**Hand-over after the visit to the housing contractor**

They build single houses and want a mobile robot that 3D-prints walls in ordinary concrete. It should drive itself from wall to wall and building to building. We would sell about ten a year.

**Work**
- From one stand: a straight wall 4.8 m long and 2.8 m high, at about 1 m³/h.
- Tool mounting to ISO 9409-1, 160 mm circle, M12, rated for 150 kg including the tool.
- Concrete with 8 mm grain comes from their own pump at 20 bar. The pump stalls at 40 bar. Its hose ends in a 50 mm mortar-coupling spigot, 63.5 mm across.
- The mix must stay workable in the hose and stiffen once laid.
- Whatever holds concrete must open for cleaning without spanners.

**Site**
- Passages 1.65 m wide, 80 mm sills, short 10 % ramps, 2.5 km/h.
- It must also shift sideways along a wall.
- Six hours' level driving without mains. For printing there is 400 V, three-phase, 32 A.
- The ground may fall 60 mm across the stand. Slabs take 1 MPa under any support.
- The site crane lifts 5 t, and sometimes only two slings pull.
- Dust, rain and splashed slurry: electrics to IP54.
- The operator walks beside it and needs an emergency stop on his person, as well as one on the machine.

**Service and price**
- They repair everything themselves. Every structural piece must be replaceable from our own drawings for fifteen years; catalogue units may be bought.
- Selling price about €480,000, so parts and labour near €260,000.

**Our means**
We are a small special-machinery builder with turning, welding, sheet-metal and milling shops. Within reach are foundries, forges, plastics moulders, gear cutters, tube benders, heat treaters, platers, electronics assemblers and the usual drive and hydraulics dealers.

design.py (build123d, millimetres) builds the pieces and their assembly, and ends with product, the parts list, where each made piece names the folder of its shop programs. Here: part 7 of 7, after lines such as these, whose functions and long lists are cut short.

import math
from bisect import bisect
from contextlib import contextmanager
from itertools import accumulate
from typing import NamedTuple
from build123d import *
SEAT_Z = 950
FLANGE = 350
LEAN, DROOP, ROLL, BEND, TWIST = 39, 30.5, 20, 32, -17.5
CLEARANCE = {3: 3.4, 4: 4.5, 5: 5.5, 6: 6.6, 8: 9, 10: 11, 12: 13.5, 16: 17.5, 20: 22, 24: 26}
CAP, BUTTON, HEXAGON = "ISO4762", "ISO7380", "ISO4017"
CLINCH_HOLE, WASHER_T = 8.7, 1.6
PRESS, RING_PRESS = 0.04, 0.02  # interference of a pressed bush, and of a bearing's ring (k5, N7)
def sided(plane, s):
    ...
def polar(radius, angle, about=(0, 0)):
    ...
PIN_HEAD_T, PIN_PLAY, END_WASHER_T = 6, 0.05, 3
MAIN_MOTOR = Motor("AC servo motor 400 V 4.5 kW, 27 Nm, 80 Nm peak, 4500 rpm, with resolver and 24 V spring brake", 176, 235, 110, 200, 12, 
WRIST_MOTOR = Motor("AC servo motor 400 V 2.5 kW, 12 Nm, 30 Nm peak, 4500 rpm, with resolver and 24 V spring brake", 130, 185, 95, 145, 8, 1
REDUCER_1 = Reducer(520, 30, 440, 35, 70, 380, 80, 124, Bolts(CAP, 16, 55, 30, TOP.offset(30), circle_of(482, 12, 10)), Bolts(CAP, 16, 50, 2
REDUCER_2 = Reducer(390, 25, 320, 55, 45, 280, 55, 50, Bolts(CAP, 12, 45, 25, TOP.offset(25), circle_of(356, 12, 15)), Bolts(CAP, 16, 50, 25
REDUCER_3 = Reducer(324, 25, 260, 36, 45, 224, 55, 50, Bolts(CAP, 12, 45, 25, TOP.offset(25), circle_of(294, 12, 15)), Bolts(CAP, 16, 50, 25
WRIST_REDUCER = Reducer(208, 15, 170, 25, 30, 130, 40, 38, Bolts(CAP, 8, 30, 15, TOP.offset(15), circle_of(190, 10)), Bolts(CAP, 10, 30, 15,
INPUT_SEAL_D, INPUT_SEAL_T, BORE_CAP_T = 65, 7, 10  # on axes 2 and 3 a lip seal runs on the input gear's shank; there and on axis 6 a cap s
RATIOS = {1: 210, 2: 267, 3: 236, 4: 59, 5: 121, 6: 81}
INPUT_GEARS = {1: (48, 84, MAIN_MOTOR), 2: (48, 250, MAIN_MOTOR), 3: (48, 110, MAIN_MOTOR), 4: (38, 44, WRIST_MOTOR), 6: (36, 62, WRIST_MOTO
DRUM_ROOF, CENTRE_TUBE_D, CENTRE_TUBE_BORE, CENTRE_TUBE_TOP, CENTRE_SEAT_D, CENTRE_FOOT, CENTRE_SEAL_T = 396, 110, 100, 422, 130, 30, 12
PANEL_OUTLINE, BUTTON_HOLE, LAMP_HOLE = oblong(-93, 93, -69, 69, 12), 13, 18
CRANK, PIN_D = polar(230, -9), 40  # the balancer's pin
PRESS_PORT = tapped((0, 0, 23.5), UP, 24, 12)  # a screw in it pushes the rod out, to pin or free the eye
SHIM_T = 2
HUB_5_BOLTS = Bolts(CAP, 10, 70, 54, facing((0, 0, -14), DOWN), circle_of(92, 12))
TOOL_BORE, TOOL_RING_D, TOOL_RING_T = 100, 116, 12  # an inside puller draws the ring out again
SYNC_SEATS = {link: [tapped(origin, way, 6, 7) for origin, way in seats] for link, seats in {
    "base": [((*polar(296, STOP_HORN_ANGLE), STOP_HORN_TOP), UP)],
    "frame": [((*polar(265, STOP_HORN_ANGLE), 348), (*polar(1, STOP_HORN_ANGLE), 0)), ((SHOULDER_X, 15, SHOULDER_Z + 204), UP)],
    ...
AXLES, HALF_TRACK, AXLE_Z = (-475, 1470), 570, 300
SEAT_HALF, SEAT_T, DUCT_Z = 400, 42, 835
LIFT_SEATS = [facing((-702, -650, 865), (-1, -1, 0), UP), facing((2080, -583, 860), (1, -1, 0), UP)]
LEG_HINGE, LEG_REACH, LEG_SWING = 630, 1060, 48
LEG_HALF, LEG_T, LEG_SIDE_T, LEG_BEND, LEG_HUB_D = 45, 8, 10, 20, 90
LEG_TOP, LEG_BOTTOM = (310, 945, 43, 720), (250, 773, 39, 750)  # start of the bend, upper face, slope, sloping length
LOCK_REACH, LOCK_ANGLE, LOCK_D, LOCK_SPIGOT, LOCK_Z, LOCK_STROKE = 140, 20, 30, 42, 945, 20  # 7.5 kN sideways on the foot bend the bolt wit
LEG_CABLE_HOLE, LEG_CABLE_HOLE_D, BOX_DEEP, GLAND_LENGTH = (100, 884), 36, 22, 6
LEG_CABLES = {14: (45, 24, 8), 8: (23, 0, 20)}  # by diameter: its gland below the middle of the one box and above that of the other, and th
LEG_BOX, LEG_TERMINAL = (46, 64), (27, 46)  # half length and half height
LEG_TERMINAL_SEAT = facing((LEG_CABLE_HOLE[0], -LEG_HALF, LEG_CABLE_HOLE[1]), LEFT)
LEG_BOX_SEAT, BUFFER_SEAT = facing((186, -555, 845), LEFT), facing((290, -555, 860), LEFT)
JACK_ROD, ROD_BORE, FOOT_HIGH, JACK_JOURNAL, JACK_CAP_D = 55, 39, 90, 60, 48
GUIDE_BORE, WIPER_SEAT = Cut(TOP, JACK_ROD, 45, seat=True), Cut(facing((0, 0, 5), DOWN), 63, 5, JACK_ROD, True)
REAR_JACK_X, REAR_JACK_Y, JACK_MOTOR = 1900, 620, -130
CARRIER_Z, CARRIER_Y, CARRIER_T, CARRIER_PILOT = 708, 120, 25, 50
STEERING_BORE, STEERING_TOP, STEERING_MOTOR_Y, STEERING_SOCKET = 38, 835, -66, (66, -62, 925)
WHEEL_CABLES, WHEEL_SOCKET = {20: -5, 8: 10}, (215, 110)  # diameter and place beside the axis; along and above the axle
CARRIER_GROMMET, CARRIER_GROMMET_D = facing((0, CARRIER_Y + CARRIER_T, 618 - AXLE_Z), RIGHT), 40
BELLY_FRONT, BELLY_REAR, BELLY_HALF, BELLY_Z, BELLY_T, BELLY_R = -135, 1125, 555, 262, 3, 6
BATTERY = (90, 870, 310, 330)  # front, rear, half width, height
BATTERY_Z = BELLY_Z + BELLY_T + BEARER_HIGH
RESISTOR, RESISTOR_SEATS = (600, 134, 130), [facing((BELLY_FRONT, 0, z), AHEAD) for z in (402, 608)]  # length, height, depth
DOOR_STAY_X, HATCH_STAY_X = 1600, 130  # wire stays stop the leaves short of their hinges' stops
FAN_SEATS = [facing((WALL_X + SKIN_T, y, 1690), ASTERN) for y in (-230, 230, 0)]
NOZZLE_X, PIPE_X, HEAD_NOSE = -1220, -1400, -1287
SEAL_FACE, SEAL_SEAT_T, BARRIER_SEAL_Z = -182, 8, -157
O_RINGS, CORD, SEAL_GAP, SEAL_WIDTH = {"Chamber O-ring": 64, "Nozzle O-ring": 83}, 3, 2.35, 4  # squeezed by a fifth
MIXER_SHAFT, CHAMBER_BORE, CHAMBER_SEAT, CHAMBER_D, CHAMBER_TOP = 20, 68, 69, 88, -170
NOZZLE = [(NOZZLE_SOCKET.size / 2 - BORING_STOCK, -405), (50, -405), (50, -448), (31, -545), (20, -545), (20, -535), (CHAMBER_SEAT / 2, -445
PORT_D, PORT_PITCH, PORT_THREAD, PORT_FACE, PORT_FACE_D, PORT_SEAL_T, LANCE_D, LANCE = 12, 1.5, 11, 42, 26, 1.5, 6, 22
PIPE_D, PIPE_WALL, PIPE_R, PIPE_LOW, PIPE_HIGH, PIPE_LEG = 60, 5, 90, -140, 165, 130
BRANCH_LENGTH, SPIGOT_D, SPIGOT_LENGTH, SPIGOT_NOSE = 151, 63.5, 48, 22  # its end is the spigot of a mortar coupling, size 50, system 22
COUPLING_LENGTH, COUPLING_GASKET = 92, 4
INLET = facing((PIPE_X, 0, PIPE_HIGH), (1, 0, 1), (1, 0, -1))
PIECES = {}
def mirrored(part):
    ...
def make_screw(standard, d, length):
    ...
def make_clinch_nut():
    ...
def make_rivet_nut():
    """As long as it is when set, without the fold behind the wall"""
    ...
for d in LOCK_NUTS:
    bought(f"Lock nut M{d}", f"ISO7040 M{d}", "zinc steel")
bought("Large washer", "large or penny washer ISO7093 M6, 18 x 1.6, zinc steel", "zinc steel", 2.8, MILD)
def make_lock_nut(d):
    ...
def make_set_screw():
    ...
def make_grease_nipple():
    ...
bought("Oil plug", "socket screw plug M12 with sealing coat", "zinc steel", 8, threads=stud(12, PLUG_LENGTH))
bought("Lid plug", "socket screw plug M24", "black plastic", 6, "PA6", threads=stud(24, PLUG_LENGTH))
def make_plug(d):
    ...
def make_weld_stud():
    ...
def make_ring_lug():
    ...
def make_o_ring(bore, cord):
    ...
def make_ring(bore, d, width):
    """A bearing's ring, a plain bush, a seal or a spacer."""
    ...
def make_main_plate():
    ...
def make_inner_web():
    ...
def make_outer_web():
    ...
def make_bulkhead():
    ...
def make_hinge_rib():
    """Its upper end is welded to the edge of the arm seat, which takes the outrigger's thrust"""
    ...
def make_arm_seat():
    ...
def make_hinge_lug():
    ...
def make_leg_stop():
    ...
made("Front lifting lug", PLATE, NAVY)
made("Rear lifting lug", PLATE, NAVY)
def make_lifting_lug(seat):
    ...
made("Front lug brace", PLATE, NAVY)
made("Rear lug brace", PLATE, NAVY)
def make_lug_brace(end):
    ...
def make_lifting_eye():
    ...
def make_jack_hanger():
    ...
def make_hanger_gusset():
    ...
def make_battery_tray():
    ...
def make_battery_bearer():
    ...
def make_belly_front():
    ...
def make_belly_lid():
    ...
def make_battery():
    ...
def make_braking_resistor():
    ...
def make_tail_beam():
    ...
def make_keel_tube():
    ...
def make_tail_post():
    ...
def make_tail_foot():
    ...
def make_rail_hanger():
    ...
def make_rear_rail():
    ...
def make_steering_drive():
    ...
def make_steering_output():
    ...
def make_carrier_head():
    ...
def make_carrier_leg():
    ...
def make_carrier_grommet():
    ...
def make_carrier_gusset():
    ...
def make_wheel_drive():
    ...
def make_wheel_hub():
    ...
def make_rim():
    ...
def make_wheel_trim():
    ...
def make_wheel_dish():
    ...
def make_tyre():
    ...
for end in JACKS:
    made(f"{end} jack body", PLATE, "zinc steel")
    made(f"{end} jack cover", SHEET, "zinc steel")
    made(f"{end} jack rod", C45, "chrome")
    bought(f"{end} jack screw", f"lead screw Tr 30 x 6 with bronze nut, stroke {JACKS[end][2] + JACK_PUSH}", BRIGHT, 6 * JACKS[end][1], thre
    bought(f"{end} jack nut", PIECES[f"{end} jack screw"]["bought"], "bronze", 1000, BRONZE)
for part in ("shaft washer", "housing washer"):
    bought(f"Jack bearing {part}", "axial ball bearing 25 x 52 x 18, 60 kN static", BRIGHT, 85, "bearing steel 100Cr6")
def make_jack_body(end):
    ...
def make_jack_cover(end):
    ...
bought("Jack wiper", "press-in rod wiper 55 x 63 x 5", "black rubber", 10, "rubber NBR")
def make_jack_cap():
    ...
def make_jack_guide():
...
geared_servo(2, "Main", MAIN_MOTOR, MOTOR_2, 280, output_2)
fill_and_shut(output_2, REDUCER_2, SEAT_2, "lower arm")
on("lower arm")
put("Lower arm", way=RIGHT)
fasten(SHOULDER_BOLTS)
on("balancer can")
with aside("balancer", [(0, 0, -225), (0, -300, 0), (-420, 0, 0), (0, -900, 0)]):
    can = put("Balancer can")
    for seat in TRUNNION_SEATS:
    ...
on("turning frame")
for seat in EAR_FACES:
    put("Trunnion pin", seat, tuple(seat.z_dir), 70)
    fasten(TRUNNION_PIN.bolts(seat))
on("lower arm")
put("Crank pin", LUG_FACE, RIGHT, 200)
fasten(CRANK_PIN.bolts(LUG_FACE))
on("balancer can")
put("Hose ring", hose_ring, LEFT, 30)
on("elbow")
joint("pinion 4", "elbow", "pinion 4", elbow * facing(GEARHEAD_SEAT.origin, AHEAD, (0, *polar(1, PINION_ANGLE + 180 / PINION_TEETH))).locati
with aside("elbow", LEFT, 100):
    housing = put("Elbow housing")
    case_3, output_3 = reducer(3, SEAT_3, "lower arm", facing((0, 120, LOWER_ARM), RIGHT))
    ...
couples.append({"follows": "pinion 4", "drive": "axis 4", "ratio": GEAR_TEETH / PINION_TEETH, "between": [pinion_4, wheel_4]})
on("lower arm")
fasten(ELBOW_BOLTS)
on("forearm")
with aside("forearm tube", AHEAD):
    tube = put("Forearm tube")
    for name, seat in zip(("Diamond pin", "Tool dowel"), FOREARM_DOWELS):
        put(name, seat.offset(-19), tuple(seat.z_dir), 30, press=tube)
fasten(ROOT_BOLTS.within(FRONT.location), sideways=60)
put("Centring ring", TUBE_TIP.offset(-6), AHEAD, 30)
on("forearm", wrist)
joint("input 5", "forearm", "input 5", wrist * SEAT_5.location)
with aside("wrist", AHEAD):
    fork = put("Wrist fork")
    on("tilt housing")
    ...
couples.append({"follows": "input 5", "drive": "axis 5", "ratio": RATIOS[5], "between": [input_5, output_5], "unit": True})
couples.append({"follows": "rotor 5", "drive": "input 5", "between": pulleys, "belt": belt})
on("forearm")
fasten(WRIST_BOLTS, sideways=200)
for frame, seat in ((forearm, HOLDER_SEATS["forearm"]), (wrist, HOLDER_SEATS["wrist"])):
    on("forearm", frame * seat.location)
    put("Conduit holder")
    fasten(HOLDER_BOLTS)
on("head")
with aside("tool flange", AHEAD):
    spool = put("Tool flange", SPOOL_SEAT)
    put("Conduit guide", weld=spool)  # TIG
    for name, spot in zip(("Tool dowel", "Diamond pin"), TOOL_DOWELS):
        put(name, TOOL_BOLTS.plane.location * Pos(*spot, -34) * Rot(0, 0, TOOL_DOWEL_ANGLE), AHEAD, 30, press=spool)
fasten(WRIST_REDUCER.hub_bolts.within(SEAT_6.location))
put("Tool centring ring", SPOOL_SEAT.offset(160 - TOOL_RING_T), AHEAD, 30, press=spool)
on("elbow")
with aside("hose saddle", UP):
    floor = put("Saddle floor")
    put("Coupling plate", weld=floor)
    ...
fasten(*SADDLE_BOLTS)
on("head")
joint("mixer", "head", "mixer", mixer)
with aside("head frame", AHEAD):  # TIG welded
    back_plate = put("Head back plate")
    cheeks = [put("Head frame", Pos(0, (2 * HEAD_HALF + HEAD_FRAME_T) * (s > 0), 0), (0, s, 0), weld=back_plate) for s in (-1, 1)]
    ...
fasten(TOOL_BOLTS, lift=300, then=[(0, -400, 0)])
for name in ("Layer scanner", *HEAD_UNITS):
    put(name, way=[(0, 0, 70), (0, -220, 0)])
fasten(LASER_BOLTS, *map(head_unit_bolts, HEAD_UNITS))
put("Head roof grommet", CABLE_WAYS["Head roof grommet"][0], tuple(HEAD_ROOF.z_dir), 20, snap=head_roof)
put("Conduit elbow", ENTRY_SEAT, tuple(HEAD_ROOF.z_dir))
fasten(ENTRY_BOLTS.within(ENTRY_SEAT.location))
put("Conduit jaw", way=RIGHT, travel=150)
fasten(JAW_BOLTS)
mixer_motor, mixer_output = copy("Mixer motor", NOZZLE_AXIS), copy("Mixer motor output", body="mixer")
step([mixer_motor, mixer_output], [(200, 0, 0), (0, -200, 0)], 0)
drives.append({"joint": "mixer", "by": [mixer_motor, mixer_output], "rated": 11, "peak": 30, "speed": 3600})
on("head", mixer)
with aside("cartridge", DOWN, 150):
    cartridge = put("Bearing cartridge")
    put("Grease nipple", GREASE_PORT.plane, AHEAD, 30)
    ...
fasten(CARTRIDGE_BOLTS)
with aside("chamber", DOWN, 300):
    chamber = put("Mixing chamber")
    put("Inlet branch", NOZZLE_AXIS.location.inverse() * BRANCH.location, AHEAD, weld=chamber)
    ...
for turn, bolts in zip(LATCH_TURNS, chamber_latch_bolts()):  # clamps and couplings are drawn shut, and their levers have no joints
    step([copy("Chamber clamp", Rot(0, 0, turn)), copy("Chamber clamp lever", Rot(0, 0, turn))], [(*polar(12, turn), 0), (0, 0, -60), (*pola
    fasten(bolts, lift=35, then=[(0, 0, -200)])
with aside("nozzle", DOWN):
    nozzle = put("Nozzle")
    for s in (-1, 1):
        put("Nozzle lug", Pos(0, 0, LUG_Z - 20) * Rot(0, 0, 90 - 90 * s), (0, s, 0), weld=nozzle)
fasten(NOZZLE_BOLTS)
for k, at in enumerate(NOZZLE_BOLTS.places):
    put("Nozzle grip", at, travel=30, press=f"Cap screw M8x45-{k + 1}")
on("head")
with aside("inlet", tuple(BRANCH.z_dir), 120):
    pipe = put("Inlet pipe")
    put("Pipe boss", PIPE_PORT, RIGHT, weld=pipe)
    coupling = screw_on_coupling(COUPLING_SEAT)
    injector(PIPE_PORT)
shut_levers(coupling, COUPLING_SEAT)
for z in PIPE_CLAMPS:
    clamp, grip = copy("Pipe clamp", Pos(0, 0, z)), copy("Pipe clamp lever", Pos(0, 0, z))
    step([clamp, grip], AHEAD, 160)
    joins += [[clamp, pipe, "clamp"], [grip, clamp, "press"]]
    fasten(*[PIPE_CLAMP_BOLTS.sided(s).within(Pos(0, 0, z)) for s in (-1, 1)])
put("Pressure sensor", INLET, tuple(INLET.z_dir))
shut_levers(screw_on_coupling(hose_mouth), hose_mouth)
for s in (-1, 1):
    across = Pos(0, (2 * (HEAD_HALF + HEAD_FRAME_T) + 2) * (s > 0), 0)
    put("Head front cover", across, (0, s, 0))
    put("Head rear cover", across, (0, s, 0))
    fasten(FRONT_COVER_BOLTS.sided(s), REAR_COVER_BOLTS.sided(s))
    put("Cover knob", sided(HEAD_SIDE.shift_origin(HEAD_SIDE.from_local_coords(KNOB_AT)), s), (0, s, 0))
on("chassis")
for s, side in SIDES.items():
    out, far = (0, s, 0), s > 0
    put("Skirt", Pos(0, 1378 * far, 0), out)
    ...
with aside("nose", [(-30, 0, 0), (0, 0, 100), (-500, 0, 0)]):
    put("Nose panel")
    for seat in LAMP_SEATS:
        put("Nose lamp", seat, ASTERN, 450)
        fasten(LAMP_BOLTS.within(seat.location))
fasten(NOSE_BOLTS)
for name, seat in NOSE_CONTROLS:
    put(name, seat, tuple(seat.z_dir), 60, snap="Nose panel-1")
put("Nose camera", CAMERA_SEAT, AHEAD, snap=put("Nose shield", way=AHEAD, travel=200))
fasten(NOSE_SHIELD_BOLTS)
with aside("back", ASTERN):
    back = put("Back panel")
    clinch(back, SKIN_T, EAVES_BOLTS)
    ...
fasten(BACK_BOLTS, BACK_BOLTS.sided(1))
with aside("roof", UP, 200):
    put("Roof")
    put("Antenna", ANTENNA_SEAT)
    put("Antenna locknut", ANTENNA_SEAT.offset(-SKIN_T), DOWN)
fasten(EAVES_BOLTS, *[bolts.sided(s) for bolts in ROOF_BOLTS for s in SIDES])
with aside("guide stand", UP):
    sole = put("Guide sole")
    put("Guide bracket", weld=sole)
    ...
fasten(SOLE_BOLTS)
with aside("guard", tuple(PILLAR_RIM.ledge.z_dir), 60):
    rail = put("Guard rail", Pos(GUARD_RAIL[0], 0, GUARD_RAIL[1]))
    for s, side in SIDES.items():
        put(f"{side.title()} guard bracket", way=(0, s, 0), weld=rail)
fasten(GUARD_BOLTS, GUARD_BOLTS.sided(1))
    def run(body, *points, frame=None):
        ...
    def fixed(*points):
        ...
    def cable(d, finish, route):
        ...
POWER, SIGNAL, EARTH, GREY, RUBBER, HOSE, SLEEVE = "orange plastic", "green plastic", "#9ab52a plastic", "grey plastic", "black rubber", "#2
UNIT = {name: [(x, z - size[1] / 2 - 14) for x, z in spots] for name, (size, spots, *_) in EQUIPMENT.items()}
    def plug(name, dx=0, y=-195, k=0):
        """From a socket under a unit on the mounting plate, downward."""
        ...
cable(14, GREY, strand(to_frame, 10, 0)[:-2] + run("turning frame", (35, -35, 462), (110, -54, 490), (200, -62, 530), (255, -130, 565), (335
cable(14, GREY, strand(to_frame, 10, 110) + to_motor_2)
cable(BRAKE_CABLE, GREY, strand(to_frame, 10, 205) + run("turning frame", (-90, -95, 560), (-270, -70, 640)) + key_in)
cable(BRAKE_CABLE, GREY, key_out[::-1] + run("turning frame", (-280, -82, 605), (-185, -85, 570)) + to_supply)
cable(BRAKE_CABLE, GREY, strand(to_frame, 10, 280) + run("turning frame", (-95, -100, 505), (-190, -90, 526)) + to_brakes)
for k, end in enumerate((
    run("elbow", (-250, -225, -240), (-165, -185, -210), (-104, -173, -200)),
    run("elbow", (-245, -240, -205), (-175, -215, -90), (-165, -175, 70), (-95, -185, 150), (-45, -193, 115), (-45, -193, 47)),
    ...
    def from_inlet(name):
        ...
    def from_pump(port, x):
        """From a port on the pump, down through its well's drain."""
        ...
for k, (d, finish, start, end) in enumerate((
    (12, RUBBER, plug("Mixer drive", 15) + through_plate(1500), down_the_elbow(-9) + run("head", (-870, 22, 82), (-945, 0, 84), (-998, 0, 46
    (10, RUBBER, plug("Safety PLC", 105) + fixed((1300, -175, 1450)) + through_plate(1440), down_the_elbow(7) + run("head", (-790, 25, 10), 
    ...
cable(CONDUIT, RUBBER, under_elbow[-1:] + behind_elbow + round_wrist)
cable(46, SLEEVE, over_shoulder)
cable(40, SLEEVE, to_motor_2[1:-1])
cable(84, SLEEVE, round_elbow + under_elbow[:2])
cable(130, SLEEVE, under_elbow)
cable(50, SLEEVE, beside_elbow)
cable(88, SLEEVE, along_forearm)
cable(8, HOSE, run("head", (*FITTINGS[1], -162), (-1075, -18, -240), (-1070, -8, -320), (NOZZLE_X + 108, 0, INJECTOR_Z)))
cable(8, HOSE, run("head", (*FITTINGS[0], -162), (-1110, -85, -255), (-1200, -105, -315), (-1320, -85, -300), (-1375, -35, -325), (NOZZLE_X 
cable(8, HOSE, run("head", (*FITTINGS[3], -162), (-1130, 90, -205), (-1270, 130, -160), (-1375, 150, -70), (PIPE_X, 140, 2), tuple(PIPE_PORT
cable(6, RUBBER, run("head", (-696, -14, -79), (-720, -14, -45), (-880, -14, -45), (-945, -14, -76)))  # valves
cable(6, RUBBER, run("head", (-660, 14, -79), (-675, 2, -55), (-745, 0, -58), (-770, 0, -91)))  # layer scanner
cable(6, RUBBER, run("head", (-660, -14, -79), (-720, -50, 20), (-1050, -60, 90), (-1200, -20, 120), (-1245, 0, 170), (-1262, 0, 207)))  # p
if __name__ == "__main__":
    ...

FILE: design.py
    # Running gear: one three-axis drive serves each corner
    for s, side in SIDES.items():
        front, rear = int(s > 0), 2 + (s > 0)

        def from_drive(k, dx, y):
            x = UNIT["Chassis drive"][k][0] + dx
            return plug("Chassis drive", dx, y, k) + fixed((x, y, SEAT_Z), (x + (8 if k == rear else -8), y, SEAT_Z - 45))

        def forward(dx, y, lane, z):
            return from_drive(front, dx, y) + fixed((900, (y + s * lane) / 2, z + 15), (700, s * lane, z), (380, s * lane, z))

        def to_wheel(end, d, duct):
            """From the web's duct over the steering drive, down its axis, and through the carrier's leg to the motor. It is a torsion cable for 180 degrees a metre; steering twists it by 90 over a free length of 550."""
            steer, x, (y, z), level = f"{end} {side} steering", WHEEL_CABLES[d], WHEEL_SOCKET, AXLE_Z + CARRIER_GROMMET.origin.Z
            over = [(x - s * duct, 240, DUCT_Z + 12), (x - s * duct, 188, DUCT_Z + 22), (x - s * duct / 2, 120, STEERING_TOP + 52), *[(x, *polar(70, a, (70, STEERING_TOP - 5))) for a in (135, 180)]]
            under = [(x, *polar(70, a, (70, level + 70))) for a in (180, 225, 270)]
            down = [(x, *polar(70, a, (y - 70, level - 70))) for a in (90, 45, 0)]
            return run("chassis", *over, (x, 0, 790), frame=frames[steer]) + run(steer, (x, 0, 720), *under, (x, CARRIER_Y, level), *down, (x, y, AXLE_Z + z))

        def to_steering(end, shift):
            x, y, z = STEERING_SOCKET
            return run("chassis", (x - 30, 95, z + shift - 60), (x - 10, y + 75, z + shift - 12), (x - 12, y + 16, z + shift - 7), frame=frames[f"{end} {side} steering"])

        def over_hinge(d):
            (low, high, crown), box, leg = LEG_CABLES[d], sided(LEG_BOX_SEAT, s).offset(BOX_DEEP / 2).origin, sided(LEG_TERMINAL_SEAT, -s).offset(BOX_DEEP / 2).origin
            start, end = box - (LEG_BOX[0] + GLAND_LENGTH, 0, low), leg - (LEG_TERMINAL[0] + GLAND_LENGTH, 0, -high)
            return fixed(start, start - (20, 0, 0)) + run(f"{side} outrigger", (crown, end.Y - 6 * s, (start.Z + end.Z) / 2 + 8), end - (22, 0, 5), end)

        y, z = s * 158, RESISTOR_SEATS[front].origin.Z
        cable(10, "red plastic", forward(-38, -245, 158, DUCT_Z) + fixed((-400, y, DUCT_Z), (-470, y, 770), (-420, y, z + 45), (BELLY_FRONT - RESISTOR[2], y, z)))
        cable(5, RUBBER, run(f"{side} outrigger", *[(x, -s * 52, z) for x, z in ((250, 916), (244, 929), (228, 934), (180, 928), (LEG_CABLE_HOLE[0] + LEG_TERMINAL[0], 920))]))  # the leg's switch
        for finish, d, wheel_d, y, shift in ((POWER, 14, 20, -215, 0), (SIGNAL, 8, 8, -270, 14)):
            z = DUCT_Z + shift - 7
            cable(wheel_d, finish, forward(-25, y, 180, z) + fixed((-380, s * 180, z), (-490, s * 235, z + 8)) + to_wheel("front", wheel_d, -45))
            cable(d, finish, forward(0, y, 220, z) + fixed((-400, s * 225, z - 10), (-500, s * 290, z - 20), (-515, s * 385, z - 20)) + to_steering("front", shift))
            cable(d, finish, forward(25, y, 265, z) + fixed((270, s * 305, z), (230, s * 385, z), (206, s * 490, 838 + shift), (204, s * 555, 838 + shift)))
            cable(d, finish, over_hinge(d))
            cable(d, finish, run(f"{side} outrigger", *[(LEG_CABLE_HOLE[0] + dx, -s * dy, LEG_CABLE_HOLE[1] + shift - 5) for dx, dy in ((0, LEG_HALF), (6, 21), (48, -4))], (250, 0, z + 25), (360, 0, z - 35), (780, shift - 7, 420), (845, shift - 7, 382), (884, shift - 7, 415), (886, shift - 7, 470)))
            cable(wheel_d, finish, from_drive(rear, 38, y + 20) + fixed((1440 + 30 * (s > 0), s * 105 - 150, z + 20)) + to_wheel("rear", wheel_d, 0))
            cable(d, finish, from_drive(rear, 38, y) + fixed((1440, s * 40 - 240, z - 5), (1470, s * 345, z - 20), (1470, s * 395, z - 18)) + to_steering("rear", shift))
            cable(d, finish, from_drive(rear, 38, y - 20) + fixed((1600, s * 60 - 180, z + 10), (1840, s * 180, 760 + shift), (1895, s * 300, 685 + shift), (REAR_JACK_X, s * 440, 698 + shift)))

    # Cabinet
    def link(d, finish, start, end, *between):
        """A lead between two sockets: it hangs in a loop, or follows the points."""
        (_, a), (_, b) = start[-1], end[-1]
        cable(d, finish, start + fixed(*(between or [((a.X + b.X) / 2, (a.Y + b.Y) / 2 - 15, min(a.Z, b.Z) - 35)])) + end[::-1])

    def at_controller(x):
        return fixed((x, -45, 1452), (x, -140, 1452))

    isolator_in, isolator_out = (run("chassis", (0, 12 * s, -30), (0, 20 * s, -100), frame=ISOLATOR_SEAT.location) for s in SIDES)
    link(20, RUBBER, from_inlet("mains"), isolator_in, (BACK_X - 180, -200, 1170))
    link(20, RUBBER, isolator_out, plug("Mains contactor", 75), (1950, -205, 1345), (1840, -200, 1410))
    link(16, HOSE, from_inlet("additive"), fixed((1810, 395, 1170), (1815, 360, 1228)), (2000, 185, 845), (1860, 75, 875), (1835, 58, 960), (1835, 62, 1080), (1830, 130, 1200))
    link(12, HOSE, from_inlet("water"), from_pump("water in", 1812), (2000, 255, DUCT_Z), (1850, 110, 850))
    link(6, GREY, plug("Safety PLC", 90, -180), from_pump("signal", 1796), (1310, -160, 1462), (1600, -140, 1458), (1665, -88, 1440), (1715, -65, 1300), (1722, -65, 950), (1760, -5, 895))
    link(18, RUBBER, plug("Mains contactor", -75), at_controller(1535), (1590, -190, 1462))
    link(10, RUBBER, plug("Mains contactor", -45, -215), plug("Mixer drive", 15, -250))
    link(10, RUBBER, plug("Mains contactor", 0, -215), plug("Battery charger", 60), (1735, -280, 1400), (1770, -285, 1060))
    link(6, EARTH, plug("Mains contactor", 30, -180), lugs["earth"][0], (1800, -160, 1490), (1875, -135, 1515))
    for s, side in SIDES.items():
        link(5, EARTH, *lugs[f"{side} door earth"], (1880, s * 650, 1170), (1865, s * 655, 1070), (1830, s * 675, 1080))
        link(3, "stainless steel", *lugs[f"{side} door stay"], (DOOR_STAY_X - 65, s * 668, 1790), (DOOR_STAY_X - 40, s * 672, 1560))
        link(3, "stainless steel", *lugs[f"{side} hatch stay"], (HATCH_STAY_X - 65, s * 662, 700), (HATCH_STAY_X - 40, s * 672, 550))
    for finish, dy in (("red plastic", -15), (RUBBER, 15)):
        link(16, finish, fixed((795, dy, BATTERY_Z + BATTERY[3] + 35), (795, dy, 720)), plug("Fuse block", 8, dy - 195), (1000, dy - 170, 805), (1310, dy - 185, 820), (1490, dy - 195, 860), (1540, dy - 195, 950))
        link(10, finish, plug("Fuse block", 28, dy - 195), plug("Battery charger", -60, dy - 195))
        for k, (x, _) in enumerate(UNIT["Chassis drive"]):
            link(12, finish, plug("Fuse block", dy / 2 - 20, 25 * k - 258), plug("Chassis drive", dy / 2, -300, k), (1470, dy / 2 - 305, 984 + 12 * k), *[(x + 50, dy / 2 - 310, 984 + 12 * k)] * (k < 3))
        link(6, finish, plug("Fuse block", 20 + dy / 2, -255), plug("Power supply", 20 + dy / 2, -225), (1552 + dy / 2, -290, 1010), (1550 + dy / 2, -315, 1070), (1520, dy / 2 - 300, 1400))
        link(5, finish, plug("Power supply", dy / 2 - 25), plug("Safety PLC", 80 + dy / 2))
    for k in range(4):  # bus and safe torque off
        x = UNIT["Chassis drive"][k][0]
        link(6, SIGNAL, plug("Safety PLC", 14 * k - 20, -220), plug("Chassis drive", -15, -245, k), (x - 15, -335, 1390), (x - 15, -340, 1060))
    link(6, SIGNAL, plug("Safety PLC", 45, -180), at_controller(1160), (1158, -170, 1468))
    link(6, SIGNAL, plug("Safety PLC", 55, -220), plug("Mixer drive", -15, -220))
    link(6, GREY, plug("Safety PLC", 112, -222), plug("Mains contactor", -20, -222), (1470, -300, 1430))
    link(10, RUBBER, plug("Mixer drive", -15, -180), fixed((1780, 95, 1065), (1780, 62, 1040)), (1560, -150, 1435), (1640, -90, 1430), (1690, -65, 1300), (1700, -65, 950), (1740, -5, 885), (1780, 58, 960))
    link(6, GREY, plug("Safety PLC", 35, -222), fixed((BACK_X - 28, -330, 1500), (BACK_X - 90, -330, 1500)), (1300, -330, 1475), (1800, -335, 1490))
    link(6, GREY, plug("Safety PLC", 100, -205), plug("Radio receiver"), (1400, -315, 1450))
    link(5, RUBBER, plug("Radio receiver", 18, -205), run("chassis", (0, 0, -14), (0, 0, -60), frame=ANTENNA_SEAT.location), (1605, -245, 1500), (1610, -255, 1600), (1590, -230, 1780))  # coaxial

    def at_corner(spot):
        return run("chassis", (*spot, -28), (*spot, -90), frame=CORNER.location)

    for k, (end, way) in enumerate((
        (at_corner(*CONTROLS["Main switch"]), [(1850, -420, 1400)]),
        (at_corner(*CONTROLS["Charge gauge"]), [(1865, -430, 1380)]),
        (plug("Safety PLC", 70, -222), [(1620, -345, 1380), (1300, -342, 1455)]),
    )):
        y = 12 * k - 112
        link(7, GREY, fixed((795, y, BATTERY_Z + BATTERY[3] + 20), (800, y, 715)), end, (1000, y - 170, 800), (1310, y - 180, 815), (1590 + 15 * k, -320, 870), (1630 + 15 * k, -320, 950), (1640 + 15 * k, -325, 1050), *way)
    for k, spot in enumerate([*CONTROLS["Signal lamp"], SOCKET_AT]):
        link(5, GREY, plug("Safety PLC", 8 * k - 20, -195), at_corner(spot), (1300, -350 - 6 * k, 1465), (1800, -380 - 6 * k, 1520))
    for k, seat in enumerate(FAN_SEATS):
        y = seat.origin.Y
        link(5, GREY, plug("Safety PLC", (-110, 30, 20)[k], -180), fixed((910, y, 1590), (912, y, 1540)), *[(1135, -150, 1440), (1110, -75, 1440), (940, -45, 1470)] * (k > 0))

    def to_front(k, *way):
        """The PLC's k-th lead down through the floor and forward in the left duct."""
        x, y, z = 10 * (k // 4), -240 - 8 * (k % 4), 850 - 8 * (k % 4)
        cable(5, GREY, plug("Safety PLC", 8 * k - 100, -220) + fixed((950 + x, y, 1400), (945 + x, y, 1080), (988 + x, y, 990), (988 + x, y, 950), (900, x - 285, z + 12), (400, x - 295, z), *way))

    for k, (x, y, z) in enumerate([*[seat.offset(22).origin for seat in LAMP_SEATS], CAMERA_SEAT.offset(-30).origin]):
        to_front(k, (-400, -295, 850 - 8 * k), (-660, y, z - 6), (x, y, z))
    to_front(3, (-400, -295, 826), (-580, -60, 960), (-690, -15, 1010), (-690, -5, 1075), tuple(NOSE_CONTROLS[2][1].offset(-30).origin))
    for k, s in enumerate(SIDES):
        x, y = polar(LOCK_REACH, LOCK_ANGLE, (75, -LEG_HINGE))
        to_front(4 + k, (-400, -285, 850 - 8 * k), (-535, s * 270, 858), (-538, s * 395, 858), (-650, s * 470, 905), tuple(NOSE_CONTROLS[k][1].offset(-30).origin))
        to_front(6 + k, (330, -285, 865), (250, s * 290, 866), (240, s * 400, 864), (255, s * 490, 930), (x + 45, -s * y, 1018), (x, -s * y, 1025))

    assembly = Compound(children=[
        *copies("Main plate", make_main_plate()),  # Main plate
        *copies("Inner web", make_inner_web()),  # Inner web
        *copies("Bulkhead", make_bulkhead()),  # Bulkhead
        *copies("Outer web", make_outer_web()),  # Outer web
        *copies("Hinge rib", make_hinge_rib()),  # Hinge rib
        *copies("Leg stop", make_leg_stop()),  # Leg stop
        *copies("Hinge lug", make_hinge_lug()),  # Hinge lug
        *copies("Front lifting lug", make_lifting_lug(LIFT_SEATS[0])),  # Front lifting lug
        *copies("Rear lifting lug", make_lifting_lug(LIFT_SEATS[1])),  # Rear lifting lug
        *copies("Front lug brace", make_lug_brace("Front")),  # Front lug brace
        *copies("Rear lug brace", make_lug_brace("Rear")),  # Rear lug brace
        *copies("Jack hanger", make_jack_hanger()),  # Jack hanger
        *copies("Hanger gusset", make_hanger_gusset()),  # Hanger gusset
        *copies("Arm seat", make_arm_seat()),  # Arm seat
        *copies("Battery tray", make_battery_tray()),  # Battery tray
        *copies("Battery bearer", make_battery_bearer()),  # Battery bearer
        *copies("Belly front", make_belly_front()),  # Belly front
        *copies("Rail hanger", make_rail_hanger()),  # Rail hanger
        *copies("Rear rail", make_rear_rail()),  # Rear rail
        *copies("Nose beam", make_nose_beam()),  # Nose beam
        *copies("Deck beam", make_deck_beam()),  # Deck beam
        *copies("Cabinet floor", make_cabinet_floor()),  # Cabinet floor
        *copies("Controller plinth", make_controller_plinth()),  # Controller plinth
        *copies("Clinch nut", make_clinch_nut()),  # Clinch nut
        *copies("Mounting plate", make_mounting_plate()),  # Mounting plate
        *copies("Pump well wall", make_pump_well_wall()),  # Pump well wall
        *copies("Pump well lid", make_pump_well_lid()),  # Pump well lid
        *copies("Pump well grommet", make_edge_grommet("Pump well grommet")),  # Pump well grommet
        *copies("Floor wing", make_floor_wing()),  # Floor wing
        *copies("Tail floor", make_tail_floor()),  # Tail floor
        *copies("Cabinet apron", make_cabinet_apron()),  # Cabinet apron
        *copies("Cabinet sill", make_cabinet_sill()),  # Cabinet sill
        *copies("Cabinet post", make_cabinet_post()),  # Cabinet post
        *copies("Cabinet header", make_cabinet_header()),  # Cabinet header
        *copies("Cabinet rail", make_cabinet_rail()),  # Cabinet rail
        *copies("Weld stud", make_weld_stud()),  # Weld stud
        *copies("Ring lug", make_ring_lug()),  # Ring lug
        *copies("Lock nut M6", make_lock_nut(6)),  # Lock nut M6
        *copies("Locker front", make_locker_front()),  # Locker front
        *copies("Locker roof", make_locker_roof()),  # Locker roof
        *copies("Left locker", make_left_locker()),  # Left locker
        *copies("Left hatch", make_left_hatch()),  # Left hatch
        *copies("Hatch latch", make_latch("Hatch")),  # Hatch latch
        *copies("Hatch latch bolt", make_latch_bolt("Hatch")),  # Hatch latch bolt
        *copies("Hinge pin half", make_hinge_pin_half()),  # Hinge pin half
        *copies("Hinge eye half", make_hinge_eye_half()),  # Hinge eye half
        *copies("Left-hand hinge pin half", mirrored(make_hinge_pin_half())),  # Left-hand hinge pin half
        *copies("Left-hand hinge eye half", mirrored(make_hinge_eye_half())),  # Left-hand hinge eye half
        *copies("Stop tab", make_stop_tab()),  # Stop tab
        *copies("Right locker", make_right_locker()),  # Right locker
        *copies("Right hatch", make_right_hatch()),  # Right hatch
        *copies("Rivet nut", make_rivet_nut()),  # Rivet nut
        *copies("Drive cable grommet", make_edge_grommet("Drive cable grommet", cables)),  # Drive cable grommet
        *copies("Arm cable grommet", make_edge_grommet("Arm cable grommet", cables)),  # Arm cable grommet
        *copies("Plate grommet", make_edge_grommet("Plate grommet")),  # Plate grommet
        *copies("Braking resistor", make_braking_resistor()),  # Braking resistor
        *copies("Battery", make_battery()),  # Battery
        *copies("Belly lid", make_belly_lid()),  # Belly lid
        *copies("Rear jack body", make_jack_body("Rear")),  # Rear jack body
        *copies("Jack cap", make_jack_cap()),  # Jack cap
        *copies("Jack plate", make_jack_plate()),  # Jack plate
        *copies("Rear jack screw", make_jack_screw("Rear")),  # Rear jack screw
        *copies("Rear jack nut", make_jack_nut()),  # Rear jack nut
        *copies("Jack bearing shaft washer", make_ring(25, 51, 10)),  # Jack bearing shaft washer
        *copies("Jack bearing housing washer", make_ring(25.2, 52, 8)),  # Jack bearing housing washer
        *copies("Rear jack rod", make_jack_rod("Rear")),  # Rear jack rod
        *copies("Set screw", make_set_screw()),  # Set screw
        *copies("Jack guide", make_jack_guide()),  # Jack guide
        *copies("Jack wiper", make_ring(JACK_ROD - 0.3, WIPER_SEAT.size + 0.2, WIPER_SEAT.high)),  # Jack wiper
        *copies("Rear jack cover", make_jack_cover("Rear")),  # Rear jack cover
        *copies("Front jack cover", make_jack_cover("Front")),  # Front jack cover
        *copies("Jack foot", make_jack_foot()),  # Jack foot
        *copies("Jack drive", make_jack_drive()),  # Jack drive
        *copies("Jack drive output", make_jack_drive_output()),  # Jack drive output
        *copies("Shaft end washer", make_ring(10.5, 44, END_WASHER_T)),  # Shaft end washer
        *copies("Jack drive cap", make_jack_drive_cap()),  # Jack drive cap
        *copies("Leg junction box", make_leg_junction_box()),  # Leg junction box
        *copies("Leg buffer", make_leg_buffer()),  # Leg buffer
        *copies("Leg bottom strip", make_leg_strip(LEG_BOTTOM)),  # Leg bottom strip
        *copies("Leg side", make_leg_side()),  # Leg side
        *copies("Leg top strip", make_leg_strip(LEG_TOP)),  # Leg top strip
        *copies("Leg hub", make_leg_hub()),  # Leg hub
        *copies("Lock ear", make_lock_ear()),  # Lock ear
        *copies("Long bush", make_ring(PIN_D, 50 + PRESS, 50)),  # Long bush
        *copies("Leg handle", make_leg_handle()),  # Leg handle
        *copies("Leg switch", make_leg_switch()),  # Leg switch
        *copies("Leg terminal box", make_leg_terminal_box()),  # Leg terminal box
        *copies("Cheek plate", make_cheek_plate()),  # Cheek plate
        *copies("Front jack body", make_jack_body("Front")),  # Front jack body
        *copies("Jack bar", make_jack_bar()),  # Jack bar
        *copies("Front jack screw", make_jack_screw("Front")),  # Front jack screw
        *copies("Front jack nut", make_jack_nut()),  # Front jack nut
        *copies("Front jack rod", make_jack_rod("Front")),  # Front jack rod
        *copies("Leg pin", make_leg_pin()),  # Leg pin
        *copies("Plunger pin", make_plunger_pin()),  # Plunger pin
        *copies("Plunger body", make_plunger_body()),  # Plunger body
        *copies("Steering drive", make_steering_drive()),  # Steering drive
        *copies("Steering output", make_steering_output()),  # Steering output
        *copies("Carrier head", make_carrier_head()),  # Carrier head
        *copies("Carrier leg", make_carrier_leg()),  # Carrier leg
        *copies("Carrier gusset", make_carrier_gusset()),  # Carrier gusset
        *copies("Carrier grommet", make_carrier_grommet()),  # Carrier grommet
        *copies("Wheel drive", make_wheel_drive()),  # Wheel drive
        *copies("Wheel hub", make_wheel_hub()),  # Wheel hub
        *copies("Rim", make_rim()),  # Rim
        *copies("Wheel dish", make_wheel_dish()),  # Wheel dish
        *copies("Tyre", make_tyre()),  # Tyre
        *copies("Wheel trim", make_wheel_trim()),  # Wheel trim
        *copies("Tail beam", make_tail_beam()),  # Tail beam
        *copies("Keel tube", make_keel_tube()),  # Keel tube
        *copies("Tail foot", make_tail_foot()),  # Tail foot
        *copies("Tail post", make_tail_post()),  # Tail post
        *copies("Arm controller", make_arm_controller()),  # Arm controller
        *copies("Dosing pump", make_dosing_pump()),  # Dosing pump
        *copies("Chassis drive", make_equipment("Chassis drive")),  # Chassis drive
        *copies("Fuse block", make_equipment("Fuse block")),  # Fuse block
        *copies("Battery charger", make_equipment("Battery charger")),  # Battery charger
        *copies("Safety PLC", make_equipment("Safety PLC")),  # Safety PLC
        *copies("Power supply", make_equipment("Power supply")),  # Power supply
        *copies("Mixer drive", make_equipment("Mixer drive")),  # Mixer drive
        *copies("Radio receiver", make_equipment("Radio receiver")),  # Radio receiver
        *copies("Mains contactor", make_equipment("Mains contactor")),  # Mains contactor
        *copies("Cabinet front", make_cabinet_front()),  # Cabinet front
        *copies("Cabinet niche", make_cabinet_niche()),  # Cabinet niche
        *copies("Cabinet fan", make_cabinet_fan()),  # Cabinet fan
        *copies("Guide sleeve", make_guide_sleeve()),  # Guide sleeve
        *copies("Turning frame", make_turning_frame()),  # Turning frame

        *copies("Axis 1 reducer case", make_reducer_case(REDUCER_1)),  # Axis 1 reducer case
        *copies("Axis 1 reducer output", make_axis_1_reducer_output()),  # Axis 1 reducer output
        *copies("Axis 1 centre gear", make_axis_1_centre_gear()),  # Axis 1 centre gear
        *copies("Centre tube", make_centre_tube()),  # Centre tube
        *copies("Centre seal", make_ring(CENTRE_TUBE_D, CENTRE_SEAT_D + 0.3, CENTRE_SEAL_T)),  # Centre seal
        *copies("Oil plug", make_plug(12)),  # Oil plug
        *copies("Stop pin", make_stop_pin()),  # Stop pin
        *copies("Arm base", make_arm_base()),  # Arm base
        *copies("Main motor housing", make_motor_housing(MAIN_MOTOR)),  # Main motor housing
        *copies("Main motor stator", make_motor_stator(MAIN_MOTOR)),  # Main motor stator
        *copies("Main motor brake", make_motor_brake(MAIN_MOTOR)),  # Main motor brake
        *copies("Main motor resolver", make_motor_resolver(MAIN_MOTOR)),  # Main motor resolver
        *copies("Main motor cover", make_motor_cover(MAIN_MOTOR)),  # Main motor cover
        *copies("Main motor bearing", make_ring(MAIN_MOTOR.shaft, 2 * MAIN_MOTOR.shaft, 16)),  # Main motor bearing
        *copies("Main motor rotor", make_motor_rotor(MAIN_MOTOR)),  # Main motor rotor
        *copies("Axis 1 input gear", make_input_gear(48, 84, MAIN_MOTOR)),  # Axis 1 input gear
        *copies("Cable bracket", make_cable_bracket()),  # Cable bracket
        *copies("Brake panel", make_brake_panel()),  # Brake panel
        *copies("Brake panel gasket", make_brake_panel_gasket()),  # Brake panel gasket
        *copies("Button boot", make_boot(BUTTON_HOLE)),  # Button boot
        *copies("Lamp lens", make_boot(LAMP_HOLE)),  # Lamp lens
        *copies("Blanking cover", make_blanking_cover()),  # Blanking cover
        *copies("Pocket seal", make_pocket_seal()),  # Pocket seal
        *copies("Brake key switch", make_brake_key_switch()),  # Brake key switch
        *copies("Board standoff", make_board_standoff()),  # Board standoff
        *copies("Brake release board", make_brake_release_board()),  # Brake release board
        *copies("Axis 2 reducer case", make_reducer_case(REDUCER_2, "plate")),  # Axis 2 reducer case
        *copies("Input seal", make_ring(INPUT_GEARS[2][0], INPUT_SEAL_D + 0.3, INPUT_SEAL_T)),  # Input seal
        *copies("Reducer cap", make_reducer_cap(REDUCER_2)),  # Reducer cap
        *copies("Wrist reducer cap", make_reducer_cap(WRIST_REDUCER)),  # Wrist reducer cap
        *copies("Axis 2 reducer output", make_reducer_output(REDUCER_2)),  # Axis 2 reducer output
        *copies("Axis 2 input gear", make_input_gear(48, 250, MAIN_MOTOR)),  # Axis 2 input gear
        *copies("Lower arm", make_lower_arm()),  # Lower arm
        *copies("Balancer can", make_balancer_can()),  # Balancer can
        *copies("Hose ring", make_hose_ring()),  # Hose ring
        *copies("Trunnion bush", make_ring(PIN_D, 50 + PRESS, 25)),  # Trunnion bush
        *copies("Outer balancer spring", make_balancer_spring("outer")),  # Outer balancer spring
        *copies("Inner balancer spring", make_balancer_spring("inner")),  # Inner balancer spring
        *copies("Core balancer spring", make_balancer_spring("core")),  # Core balancer spring
        *copies("Balancer rod", make_balancer_rod()),  # Balancer rod
        *copies("Balancer piston", make_balancer_piston()),  # Balancer piston
        *copies("Balancer lid", make_balancer_lid()),  # Balancer lid
        *copies("Lid plug", make_plug(PRESS_PORT.d)),  # Lid plug
        *copies("Balancer eye", make_balancer_eye()),  # Balancer eye
        *copies("Trunnion pin", make_trunnion_pin()),  # Trunnion pin
        *copies("Crank pin", make_crank_pin()),  # Crank pin
        *copies("Elbow housing", make_elbow_housing()),  # Elbow housing
        *copies("Axis 3 reducer case", make_reducer_case(REDUCER_3, "plate")),  # Axis 3 reducer case
        *copies("Axis 3 reducer output", make_reducer_output(REDUCER_3)),  # Axis 3 reducer output
        *copies("Axis 3 input gear", make_input_gear(48, 110, MAIN_MOTOR)),  # Axis 3 input gear
        *copies("Axis 4 gearbox shaft", make_axis_4_gearbox_shaft()),  # Axis 4 gearbox shaft
        *copies("Axis 4 gearbox case", make_axis_4_gearbox_case()),  # Axis 4 gearbox case
        *copies("Wrist motor housing", make_motor_housing(WRIST_MOTOR)),  # Wrist motor housing
        *copies("Wrist motor stator", make_motor_stator(WRIST_MOTOR)),  # Wrist motor stator
        *copies("Wrist motor brake", make_motor_brake(WRIST_MOTOR)),  # Wrist motor brake
        *copies("Wrist motor resolver", make_motor_resolver(WRIST_MOTOR)),  # Wrist motor resolver
        *copies("Wrist motor cover", make_motor_cover(WRIST_MOTOR)),  # Wrist motor cover
        *copies("Wrist motor bearing", make_ring(WRIST_MOTOR.shaft, 2 * WRIST_MOTOR.shaft, 16)),  # Wrist motor bearing
        *copies("Wrist motor rotor", make_motor_rotor(WRIST_MOTOR)),  # Wrist motor rotor
        *copies("Axis 4 input gear", make_input_gear(38, 44, WRIST_MOTOR)),  # Axis 4 input gear
        *copies("Front forearm bearing outer ring", make_ring(166.06, 190, 20)),  # Front forearm bearing outer ring
        *copies("Front forearm bearing inner ring", make_ring(150, 166, 20)),  # Front forearm bearing inner ring
        *copies("Rear forearm bearing outer ring", make_ring(162.06, 190, 24)),  # Rear forearm bearing outer ring
        *copies("Rear forearm bearing inner ring", make_ring(140, 162, 24)),  # Rear forearm bearing inner ring
        *copies("Forearm seal", make_ring(160, 190.3, 13)),  # Forearm seal
        *copies("Forearm spindle", make_forearm_spindle()),  # Forearm spindle
        *copies("Forearm shim", make_ring(140.2, 156, SHIM_T)),  # Forearm shim
        *copies("Eccentric ring", make_eccentric_ring()),  # Eccentric ring
        *copies("Elbow bracket", make_elbow_bracket()),  # Elbow bracket
        *copies("Forearm gear", make_forearm_gear()),  # Forearm gear
        *copies("Forearm pinion", make_forearm_pinion()),  # Forearm pinion
        *copies("Gear cover", make_gear_cover()),  # Gear cover
        *copies("Cable funnel", make_cable_funnel()),  # Cable funnel
        *copies("Large washer", make_ring(6.4, 18, WASHER_T)),  # Large washer
        *copies("Forearm tube", make_forearm_tube()),  # Forearm tube
        *copies("Centring ring", make_centring_ring()),  # Centring ring
        *copies("Wrist fork", make_wrist_fork()),  # Wrist fork
        *copies("Tilt housing", make_tilt_housing()),  # Tilt housing
        *copies("Axis 6 reducer case", make_reducer_case(WRIST_REDUCER, "motor flange")),  # Axis 6 reducer case
        *copies("Axis 6 reducer output", make_reducer_output(WRIST_REDUCER)),  # Axis 6 reducer output
        *copies("Axis 6 input gear", make_input_gear(36, 62, WRIST_MOTOR)),  # Axis 6 input gear
        *copies("Tilt cap", make_tilt_cap()),  # Tilt cap
        *copies("Axis 5 reducer output", make_reducer_output(WRIST_REDUCER, HUB_5_BOLTS)),  # Axis 5 reducer output
        *copies("Axis 5 input gear", make_axis_5_input_gear()),  # Axis 5 input gear
        *copies("Axis 5 reducer case", make_reducer_case(WRIST_REDUCER)),  # Axis 5 reducer case
        *copies("Wrist bearing outer ring", make_ring(111.06, 125, 13)),  # Wrist bearing outer ring
        *copies("Wrist bearing inner ring", make_ring(100, 111, 13)),  # Wrist bearing inner ring
        *copies("Wrist trunnion", make_wrist_trunnion()),  # Wrist trunnion
        *copies("Motor plate", make_motor_plate()),  # Motor plate
        *copies("Belt pulley", make_belt_pulley()),  # Belt pulley
        *copies("Wrist belt", make_wrist_belt()),  # Wrist belt
        *copies("Belt cover", make_belt_cover()),  # Belt cover
        *copies("Cable cover", make_cable_cover()),  # Cable cover
        *copies("Conduit holder", make_conduit_holder()),  # Conduit holder
        *copies("Tool flange", make_tool_flange()),  # Tool flange
        *copies("Tool centring ring", make_ring(TOOL_BORE, TOOL_RING_D + RING_PRESS, TOOL_RING_T)),  # Tool centring ring
        *copies("Conduit guide", make_conduit_guide()),  # Conduit guide
        *copies("Tool dowel", make_tool_dowel()),  # Tool dowel
        *copies("Diamond pin", make_diamond_pin()),  # Diamond pin
        *copies("Saddle floor", make_saddle_floor()),  # Saddle floor
        *copies("Coupling plate", make_coupling_plate()),  # Coupling plate
        *copies("Saddle cheek", make_saddle_cheek()),  # Saddle cheek
        *copies("Saddle front rib", make_saddle_front_rib()),  # Saddle front rib
        *copies("Saddle rear rib", make_saddle_rear_rib()),  # Saddle rear rib
        *copies("Hose clamp", make_hose_clamp()),  # Hose clamp
        *copies("Saddle coupling", make_saddle_coupling()),  # Saddle coupling
        *copies("Head back plate", make_head_back_plate()),  # Head back plate
        *copies("Head frame", make_head_frame()),  # Head frame
        *copies("Mixer deck", make_mixer_deck()),  # Mixer deck
        *copies("Pipe saddle", make_pipe_saddle()),  # Pipe saddle
        *copies("Head roof", make_head_roof()),  # Head roof
        *copies("Head roof grommet", make_edge_grommet("Head roof grommet")),  # Head roof grommet
        *copies("Conduit elbow", make_conduit_elbow()),  # Conduit elbow
        *copies("Conduit jaw", make_conduit_jaw()),  # Conduit jaw
        *copies("Head floor", make_head_floor()),  # Head floor
        *copies("Layer scanner", make_layer_scanner()),  # Layer scanner
        *copies("Dosing valve block", make_dosing_valve_block()),  # Dosing valve block
        *copies("Head bus module", make_head_bus_module()),  # Head bus module
        *copies("Mixer motor", make_mixer_motor()),  # Mixer motor
        *copies("Mixer motor output", make_mixer_motor_output()),  # Mixer motor output
        *copies("Bearing cartridge", make_bearing_cartridge()),  # Bearing cartridge
        *copies("Mixer bearing outer ring", make_ring(27.06, 42, 12)),  # Mixer bearing outer ring
        *copies("Mixer bearing inner ring", make_ring(20, 27, 12)),  # Mixer bearing inner ring
        *copies("Bearing spacer", make_bearing_spacer()),  # Bearing spacer
        *copies("Mixer seal", make_ring(21, 35 + RING_PRESS, SEAL_SEAT_T)),  # Mixer seal
        *copies("Mixer seal rotor", make_ring(MIXER_SHAFT, 34, 29.5)),  # Mixer seal rotor
        *copies("Barrier seal", make_ring(MIXER_SHAFT, 30.2, 7)),  # Barrier seal
        *copies("Grease nipple", make_grease_nipple()),  # Grease nipple
        *copies("Mixer shaft", make_mixer_shaft()),  # Mixer shaft
        *copies("Mixer paddle", make_mixer_paddle()),  # Mixer paddle
        *copies("Shaft circlip", make_shaft_circlip()),  # Shaft circlip
        *copies("Mixing chamber", make_mixing_chamber()),  # Mixing chamber
        *copies("Inlet branch", make_inlet_branch()),  # Inlet branch
        *copies("Chamber lug", make_lug(CHAMBER_D, CLEARANCE[NOZZLE_BOLTS.d])),  # Chamber lug
        *copies("Injector", make_injector()),  # Injector
        *copies("Port seal", make_ring(12.7, 19, PORT_SEAL_T)),  # Port seal
        *copies("Chamber O-ring", make_o_ring(O_RINGS["Chamber O-ring"], CORD)),  # Chamber O-ring
        *copies("Nozzle O-ring", make_o_ring(O_RINGS["Nozzle O-ring"], CORD)),  # Nozzle O-ring
        *copies("Chamber clamp", make_chamber_clamp()),  # Chamber clamp
        *copies("Chamber clamp lever", make_chamber_clamp_lever()),  # Chamber clamp lever
        *copies("Nozzle", make_nozzle()),  # Nozzle
        *copies("Nozzle lug", make_lug(2 * NOZZLE[1][0], NOZZLE_BOLTS.d)),  # Nozzle lug
        *copies("Nozzle grip", make_nozzle_grip()),  # Nozzle grip
        *copies("Pipe coupling", make_pipe_coupling()),  # Pipe coupling
        *copies("Coupling gasket", make_ring(PIPE_D - 2 * PIPE_WALL, SPIGOT_D + 0.4, 1.2 * COUPLING_GASKET)),  # Coupling gasket
        *copies("Coupling lever", make_coupling_lever()),  # Coupling lever
        *copies("Coupling pin", make_coupling_pin("Coupling pin")),  # Coupling pin
        *copies("Coupling safety pin", make_coupling_pin("Coupling safety pin")),  # Coupling safety pin
        *copies("Inlet pipe", make_inlet_pipe()),  # Inlet pipe
        *copies("Pipe boss", make_pipe_boss()),  # Pipe boss
        *copies("Pipe clamp", make_pipe_clamp()),  # Pipe clamp
        *copies("Pipe clamp lever", make_pipe_clamp_lever()),  # Pipe clamp lever
        *copies("Pressure sensor", make_pressure_sensor()),  # Pressure sensor
        *copies("Head front cover", make_head_front_cover()),  # Head front cover
        *copies("Head rear cover", make_head_rear_cover()),  # Head rear cover
        *copies("Cover knob", make_cover_knob()),  # Cover knob
        *copies("Skirt", make_skirt()),  # Skirt
        *copies("Left rear panel", make_left_rear_panel()),  # Left rear panel
        *copies("Seam strip", make_seam_strip()),  # Seam strip
        *copies("Cabinet door", make_cabinet_door()),  # Cabinet door
        *copies("Door latch", make_latch("Door")),  # Door latch
        *copies("Door latch bolt", make_latch_bolt("Door")),  # Door latch bolt
        *copies("Door frame", make_door_frame()),  # Door frame
        *copies("Door seal", make_door_seal()),  # Door seal
        *copies("Door stiffener", make_door_stiffener()),  # Door stiffener
        *copies("Cabinet flap", make_cabinet_flap()),  # Cabinet flap
        *copies("Left flap frame", make_left_flap_frame()),  # Left flap frame
        *copies("Left flap seal", make_left_flap_seal()),  # Left flap seal
        *copies("Right flap frame", make_right_flap_frame()),  # Right flap frame
        *copies("Right flap seal", make_right_flap_seal()),  # Right flap seal
        *copies("Flap latch", make_latch("Flap")),  # Flap latch
        *copies("Flap latch bolt", make_latch_bolt("Flap")),  # Flap latch bolt
        *copies("Window pane", make_window_pane()),  # Window pane
        *copies("Vent plate", make_vent_plate()),  # Vent plate
        *copies("Service socket", make_control("Service socket")),  # Service socket
        *copies("Signal lamp", make_control("Signal lamp")),  # Signal lamp
        *copies("Main switch", make_control("Main switch")),  # Main switch
        *copies("Charge gauge", make_control("Charge gauge")),  # Charge gauge
        *copies("Left deck", make_left_deck()),  # Left deck
        *copies("Left front panel", make_left_front_panel()),  # Left front panel
        *copies("Lifting eye", make_lifting_eye()),  # Lifting eye
        *copies("Right rear panel", make_right_rear_panel()),  # Right rear panel
        *copies("Right deck", make_right_deck()),  # Right deck
        *copies("Right front panel", make_right_front_panel()),  # Right front panel
        *copies("Nose panel", make_nose_panel()),  # Nose panel
        *copies("Nose lamp", make_nose_lamp()),  # Nose lamp
        *copies("Nose shield", make_nose_shield()),  # Nose shield
        *copies("Nose camera", make_control("Nose camera")),  # Nose camera
        *copies("Nose sensor", make_control("Nose sensor")),  # Nose sensor
        *copies("Hood display", make_control("Hood display")),  # Hood display
        *copies("Back panel", make_back_panel()),  # Back panel
        *copies("Emergency stop", make_control("Emergency stop")),  # Emergency stop
        *copies("Mains isolator", make_control("Mains isolator")),  # Mains isolator
        *copies("Outlet filter", make_outlet_filter()),  # Outlet filter
        *copies("Vent mat", make_vent_mat()),  # Vent mat
        *copies("Mains gland", make_mains_gland()),  # Mains gland
        *copies("Gland locknut", make_gland_locknut()),  # Gland locknut
        *copies("Hose grommet", make_hose_grommet()),  # Hose grommet
        *copies("Roof", make_roof()),  # Roof
        *copies("Antenna", make_antenna()),  # Antenna
        *copies("Antenna locknut", make_antenna_locknut()),  # Antenna locknut
        *copies("Guide sole", make_guide_sole()),  # Guide sole
        *copies("Guide bracket", make_guide_bracket()),  # Guide bracket
        *copies("Roller stand", make_roller_stand()),  # Roller stand
        *copies("Guide bar", make_guide_bar()),  # Guide bar
        *copies("Guide roller", make_guide_roller()),  # Guide roller
        *copies("Roof pad", make_roof_pad()),  # Roof pad
        *copies("Roof pad rib", make_roof_pad_rib()),  # Roof pad rib
        *copies("Guide floor", make_guide_floor()),  # Guide floor
        *copies("Guide plate", make_guide_plate()),  # Guide plate
        *copies("Lock nut M8", make_lock_nut(8)),  # Lock nut M8
        *copies("Guard rail", make_guard_rail()),  # Guard rail
        *copies("Left guard bracket", make_left_guard_bracket()),  # Left guard bracket
        *copies("Right guard bracket", make_right_guard_bracket()),  # Right guard bracket
        *copies("Button screw M6x12", make_screw(BUTTON, 6, 12)),  # Button screw M6x12
        *copies("Hexagon bolt M10x60", make_screw(HEXAGON, 10, 60)),  # Hexagon bolt M10x60
        *copies("Hexagon bolt M10x120", make_screw(HEXAGON, 10, 120)),  # Hexagon bolt M10x120
        *copies("Button screw M8x16", make_screw(BUTTON, 8, 16)),  # Button screw M8x16
        *copies("Cap screw M10x30", make_screw(CAP, 10, 30)),  # Cap screw M10x30
        *copies("Cap screw M8x110", make_screw(CAP, 8, 110)),  # Cap screw M8x110
        *copies("Button screw M10x20", make_screw(BUTTON, 10, 20)),  # Button screw M10x20
        *copies("Button screw M6x30", make_screw(BUTTON, 6, 30)),  # Button screw M6x30
        *copies("Button screw M10x25", make_screw(BUTTON, 10, 25)),  # Button screw M10x25
        *copies("Button screw M6x16", make_screw(BUTTON, 6, 16)),  # Button screw M6x16
        *copies("Cap screw M12x70", make_screw(CAP, 12, 70)),  # Cap screw M12x70
        *copies("Cap screw M12x35", make_screw(CAP, 12, 35)),  # Cap screw M12x35
        *copies("Hexagon bolt M16x30", make_screw(HEXAGON, 16, 30)),  # Hexagon bolt M16x30
        *copies("Cap screw M6x16", make_screw(CAP, 6, 16)),  # Cap screw M6x16
        *copies("Cap screw M6x20", make_screw(CAP, 6, 20)),  # Cap screw M6x20
        *copies("Cap screw M6x10", make_screw(CAP, 6, 10)),  # Cap screw M6x10
        *copies("Button screw M5x12", make_screw(BUTTON, 5, 12)),  # Button screw M5x12
        *copies("Cap screw M16x55", make_screw(CAP, 16, 55)),  # Cap screw M16x55
        *copies("Cap screw M16x50", make_screw(CAP, 16, 50)),  # Cap screw M16x50
        *copies("Hexagon bolt M24x70", make_screw(HEXAGON, 24, 70)),  # Hexagon bolt M24x70
        *copies("Button screw M3x6", make_screw(BUTTON, 3, 6)),  # Button screw M3x6
        *copies("Cap screw M12x45", make_screw(CAP, 12, 45)),  # Cap screw M12x45
        *copies("Hexagon bolt M24x60", make_screw(HEXAGON, 24, 60)),  # Hexagon bolt M24x60
        *copies("Cap screw M8x25", make_screw(CAP, 8, 25)),  # Cap screw M8x25
        *copies("Cap screw M10x80", make_screw(CAP, 10, 80)),  # Cap screw M10x80
        *copies("Cap screw M8x30", make_screw(CAP, 8, 30)),  # Cap screw M8x30
        *copies("Cap screw M8x35", make_screw(CAP, 8, 35)),  # Cap screw M8x35
        *copies("Cap screw M6x25", make_screw(CAP, 6, 25)),  # Cap screw M6x25
        *copies("Cap screw M12x40", make_screw(CAP, 12, 40)),  # Cap screw M12x40
        *copies("Button screw M5x16", make_screw(BUTTON, 5, 16)),  # Button screw M5x16
        *copies("Cap screw M10x70", make_screw(CAP, 10, 70)),  # Cap screw M10x70
        *copies("Cap screw M8x60", make_screw(CAP, 8, 60)),  # Cap screw M8x60
        *copies("Cap screw M8x20", make_screw(CAP, 8, 20)),  # Cap screw M8x20
        *copies("Cap screw M6x35", make_screw(CAP, 6, 35)),  # Cap screw M6x35
        *copies("Cap screw M8x40", make_screw(CAP, 8, 40)),  # Cap screw M8x40
        *copies("Cap screw M8x45", make_screw(CAP, 8, 45)),  # Cap screw M8x45
        *copies("Button screw M5x8", make_screw(BUTTON, 5, 8)),  # Button screw M5x8
        *copies("Button screw M6x20", make_screw(BUTTON, 6, 20)),  # Button screw M6x20
        *copies("Button screw M6x10", make_screw(BUTTON, 6, 10)),  # Button screw M6x10
        *copies("Button screw M5x10", make_screw(BUTTON, 5, 10)),  # Button screw M5x10
        *copies("Button screw M8x20", make_screw(BUTTON, 8, 20)),  # Button screw M8x20
    ])

    def printing(swing, lean, droop):
        """The axes' values with the lower arm leaning forward, the forearm drooping, and the nozzle upright."""
        return {"axis 1": swing, "axis 2": LEAN + lean, "axis 3": droop - DROOP - LEAN - lean, "axis 4": -ROLL, "axis 5": BEND - droop, "axis 6": -TWIST}

    corners = [f"{end} {side}" for end in ("front", "rear") for side in SIDES.values()]
    product = {
        "name": "Mobile concrete printer",
        "yearly": 10,

        "pieces": PIECES,
        "bodies": bodies,
        "joins": joins,
        "joints": joints,
        "stops": stops,
        "loops": loops,
        "couples": couples,
        "drives": drives,
        "springs": springs,
        # Rails
        #   400 V 3-phase 32 A: site supply, 5 x 6 mm2, through the isolator in the back panel, residual current device and safety contactors, with a breaker each for arm controller, mixer drive and charger
        #   earth: from the site supply to a stud of its own on the welded frame, on to each door, and as a core in every motor's cable
        #   48 V, 250 A fuse: battery, 70 mm2, to the fuse block, and from there to each chassis drive (125 A, 35 mm2), the charger (80 A, 16 mm2) and the power supply (16 A, 4 mm2)
        #     the main switch wakes the BMS, which closes the battery's contactor; the PLC can open it, and reads the BMS by bus; the gauge hangs on the BMS
        #     each chassis drive is set to draw 60 A at most, 240 A in all: its motors take their peak current only at low speed
        #   24 V 20 A: power supply, to the safety PLC and all that hangs on it
        # Loads
        #   motors 1 to 3 (45 A peak) and 4 to 6 (20 A peak), with their resolvers and brakes: arm controller, one hybrid cable each through axis 1
        #   brake release board (24 V, 4.5 A): arm controller, one cable for the six brake lines and one for its supply, which is dead unless the key switch beside it is held over
        #   wheel motors (42 A, 120 A peak, 4 x 10 mm2), steering and jack motors (16 A, 45 A peak, 4 x 4 mm2), with brakes: the corner's chassis drive, orange cable; their encoders, and the leg switch from the leg's terminal box on: green cable
        #   braking resistors (42 A each): the choppers of the two front chassis drives, red cables
        #   mixer motor and dosing pump: mixer drive, a black cable each
        #   the dosing pump's flow meter and flush valve (0.5 A): PLC, one grey lead; without accelerator flow it stops the print. The water passes that valve on its way to the head
        #   radio receiver: PLC, grey lead, and a coaxial lead to the antenna on the roof
        #   valves, layer scanner and pressure sensor: head bus module, which has bus and 24 V from the PLC through the black conduit
        #   fans, nose lamps, camera, obstacle sensors, hood display, signal lamps, outrigger locks (2.5 A each) and service socket: PLC, grey leads
        #   emergency stop on the back panel, and that of the radio handset which the operator wears and without which nothing moves: two channels each to the PLC, which opens the contactors, takes the torque off all drives and stops the concrete pump through the service socket; the brakes fall in
        "cables": cables,  # hoses, sleeves and the doors' wire stays are among them
        "tools": [{"on": "Tool flange-1", "at": point(tool, -FLANGE, 0, 0), "payload_kg": 150}],
        "order": benches[0],
        "show": [
            {"move": printing(-28, 62, 82), "seconds": 2},
            {"move": {**printing(28, 62, 82), "mixer": 1440}, "seconds": 2, "steady": True},
            {"move": {**printing(28, 60.5, 81), "mixer": 1620}, "seconds": 0.3},
            {"move": {**printing(-28, 60.5, 81), "mixer": 3060}, "seconds": 2, "steady": True},
            {"move": {**{f"axis {k}": 0 for k in RATIOS}, **{f"{corner} steering": 90 for corner in corners}, **{f"{corner} wheel": 90 for corner in corners}}, "seconds": 2},
        ],
        "spec": {
            "grams": 4100000,
            "volts": 400,
            "watts": 15000,
            "mates": [["Tool flange-1", "PCD 160"]],
            "flows": [{"of": "concrete", "bar": 20, "in": point(tool * INLET.location, 0, 0, 260), "out": point(tool, NOZZLE_X, 0, -540), "bore": 24}],
        },
    }
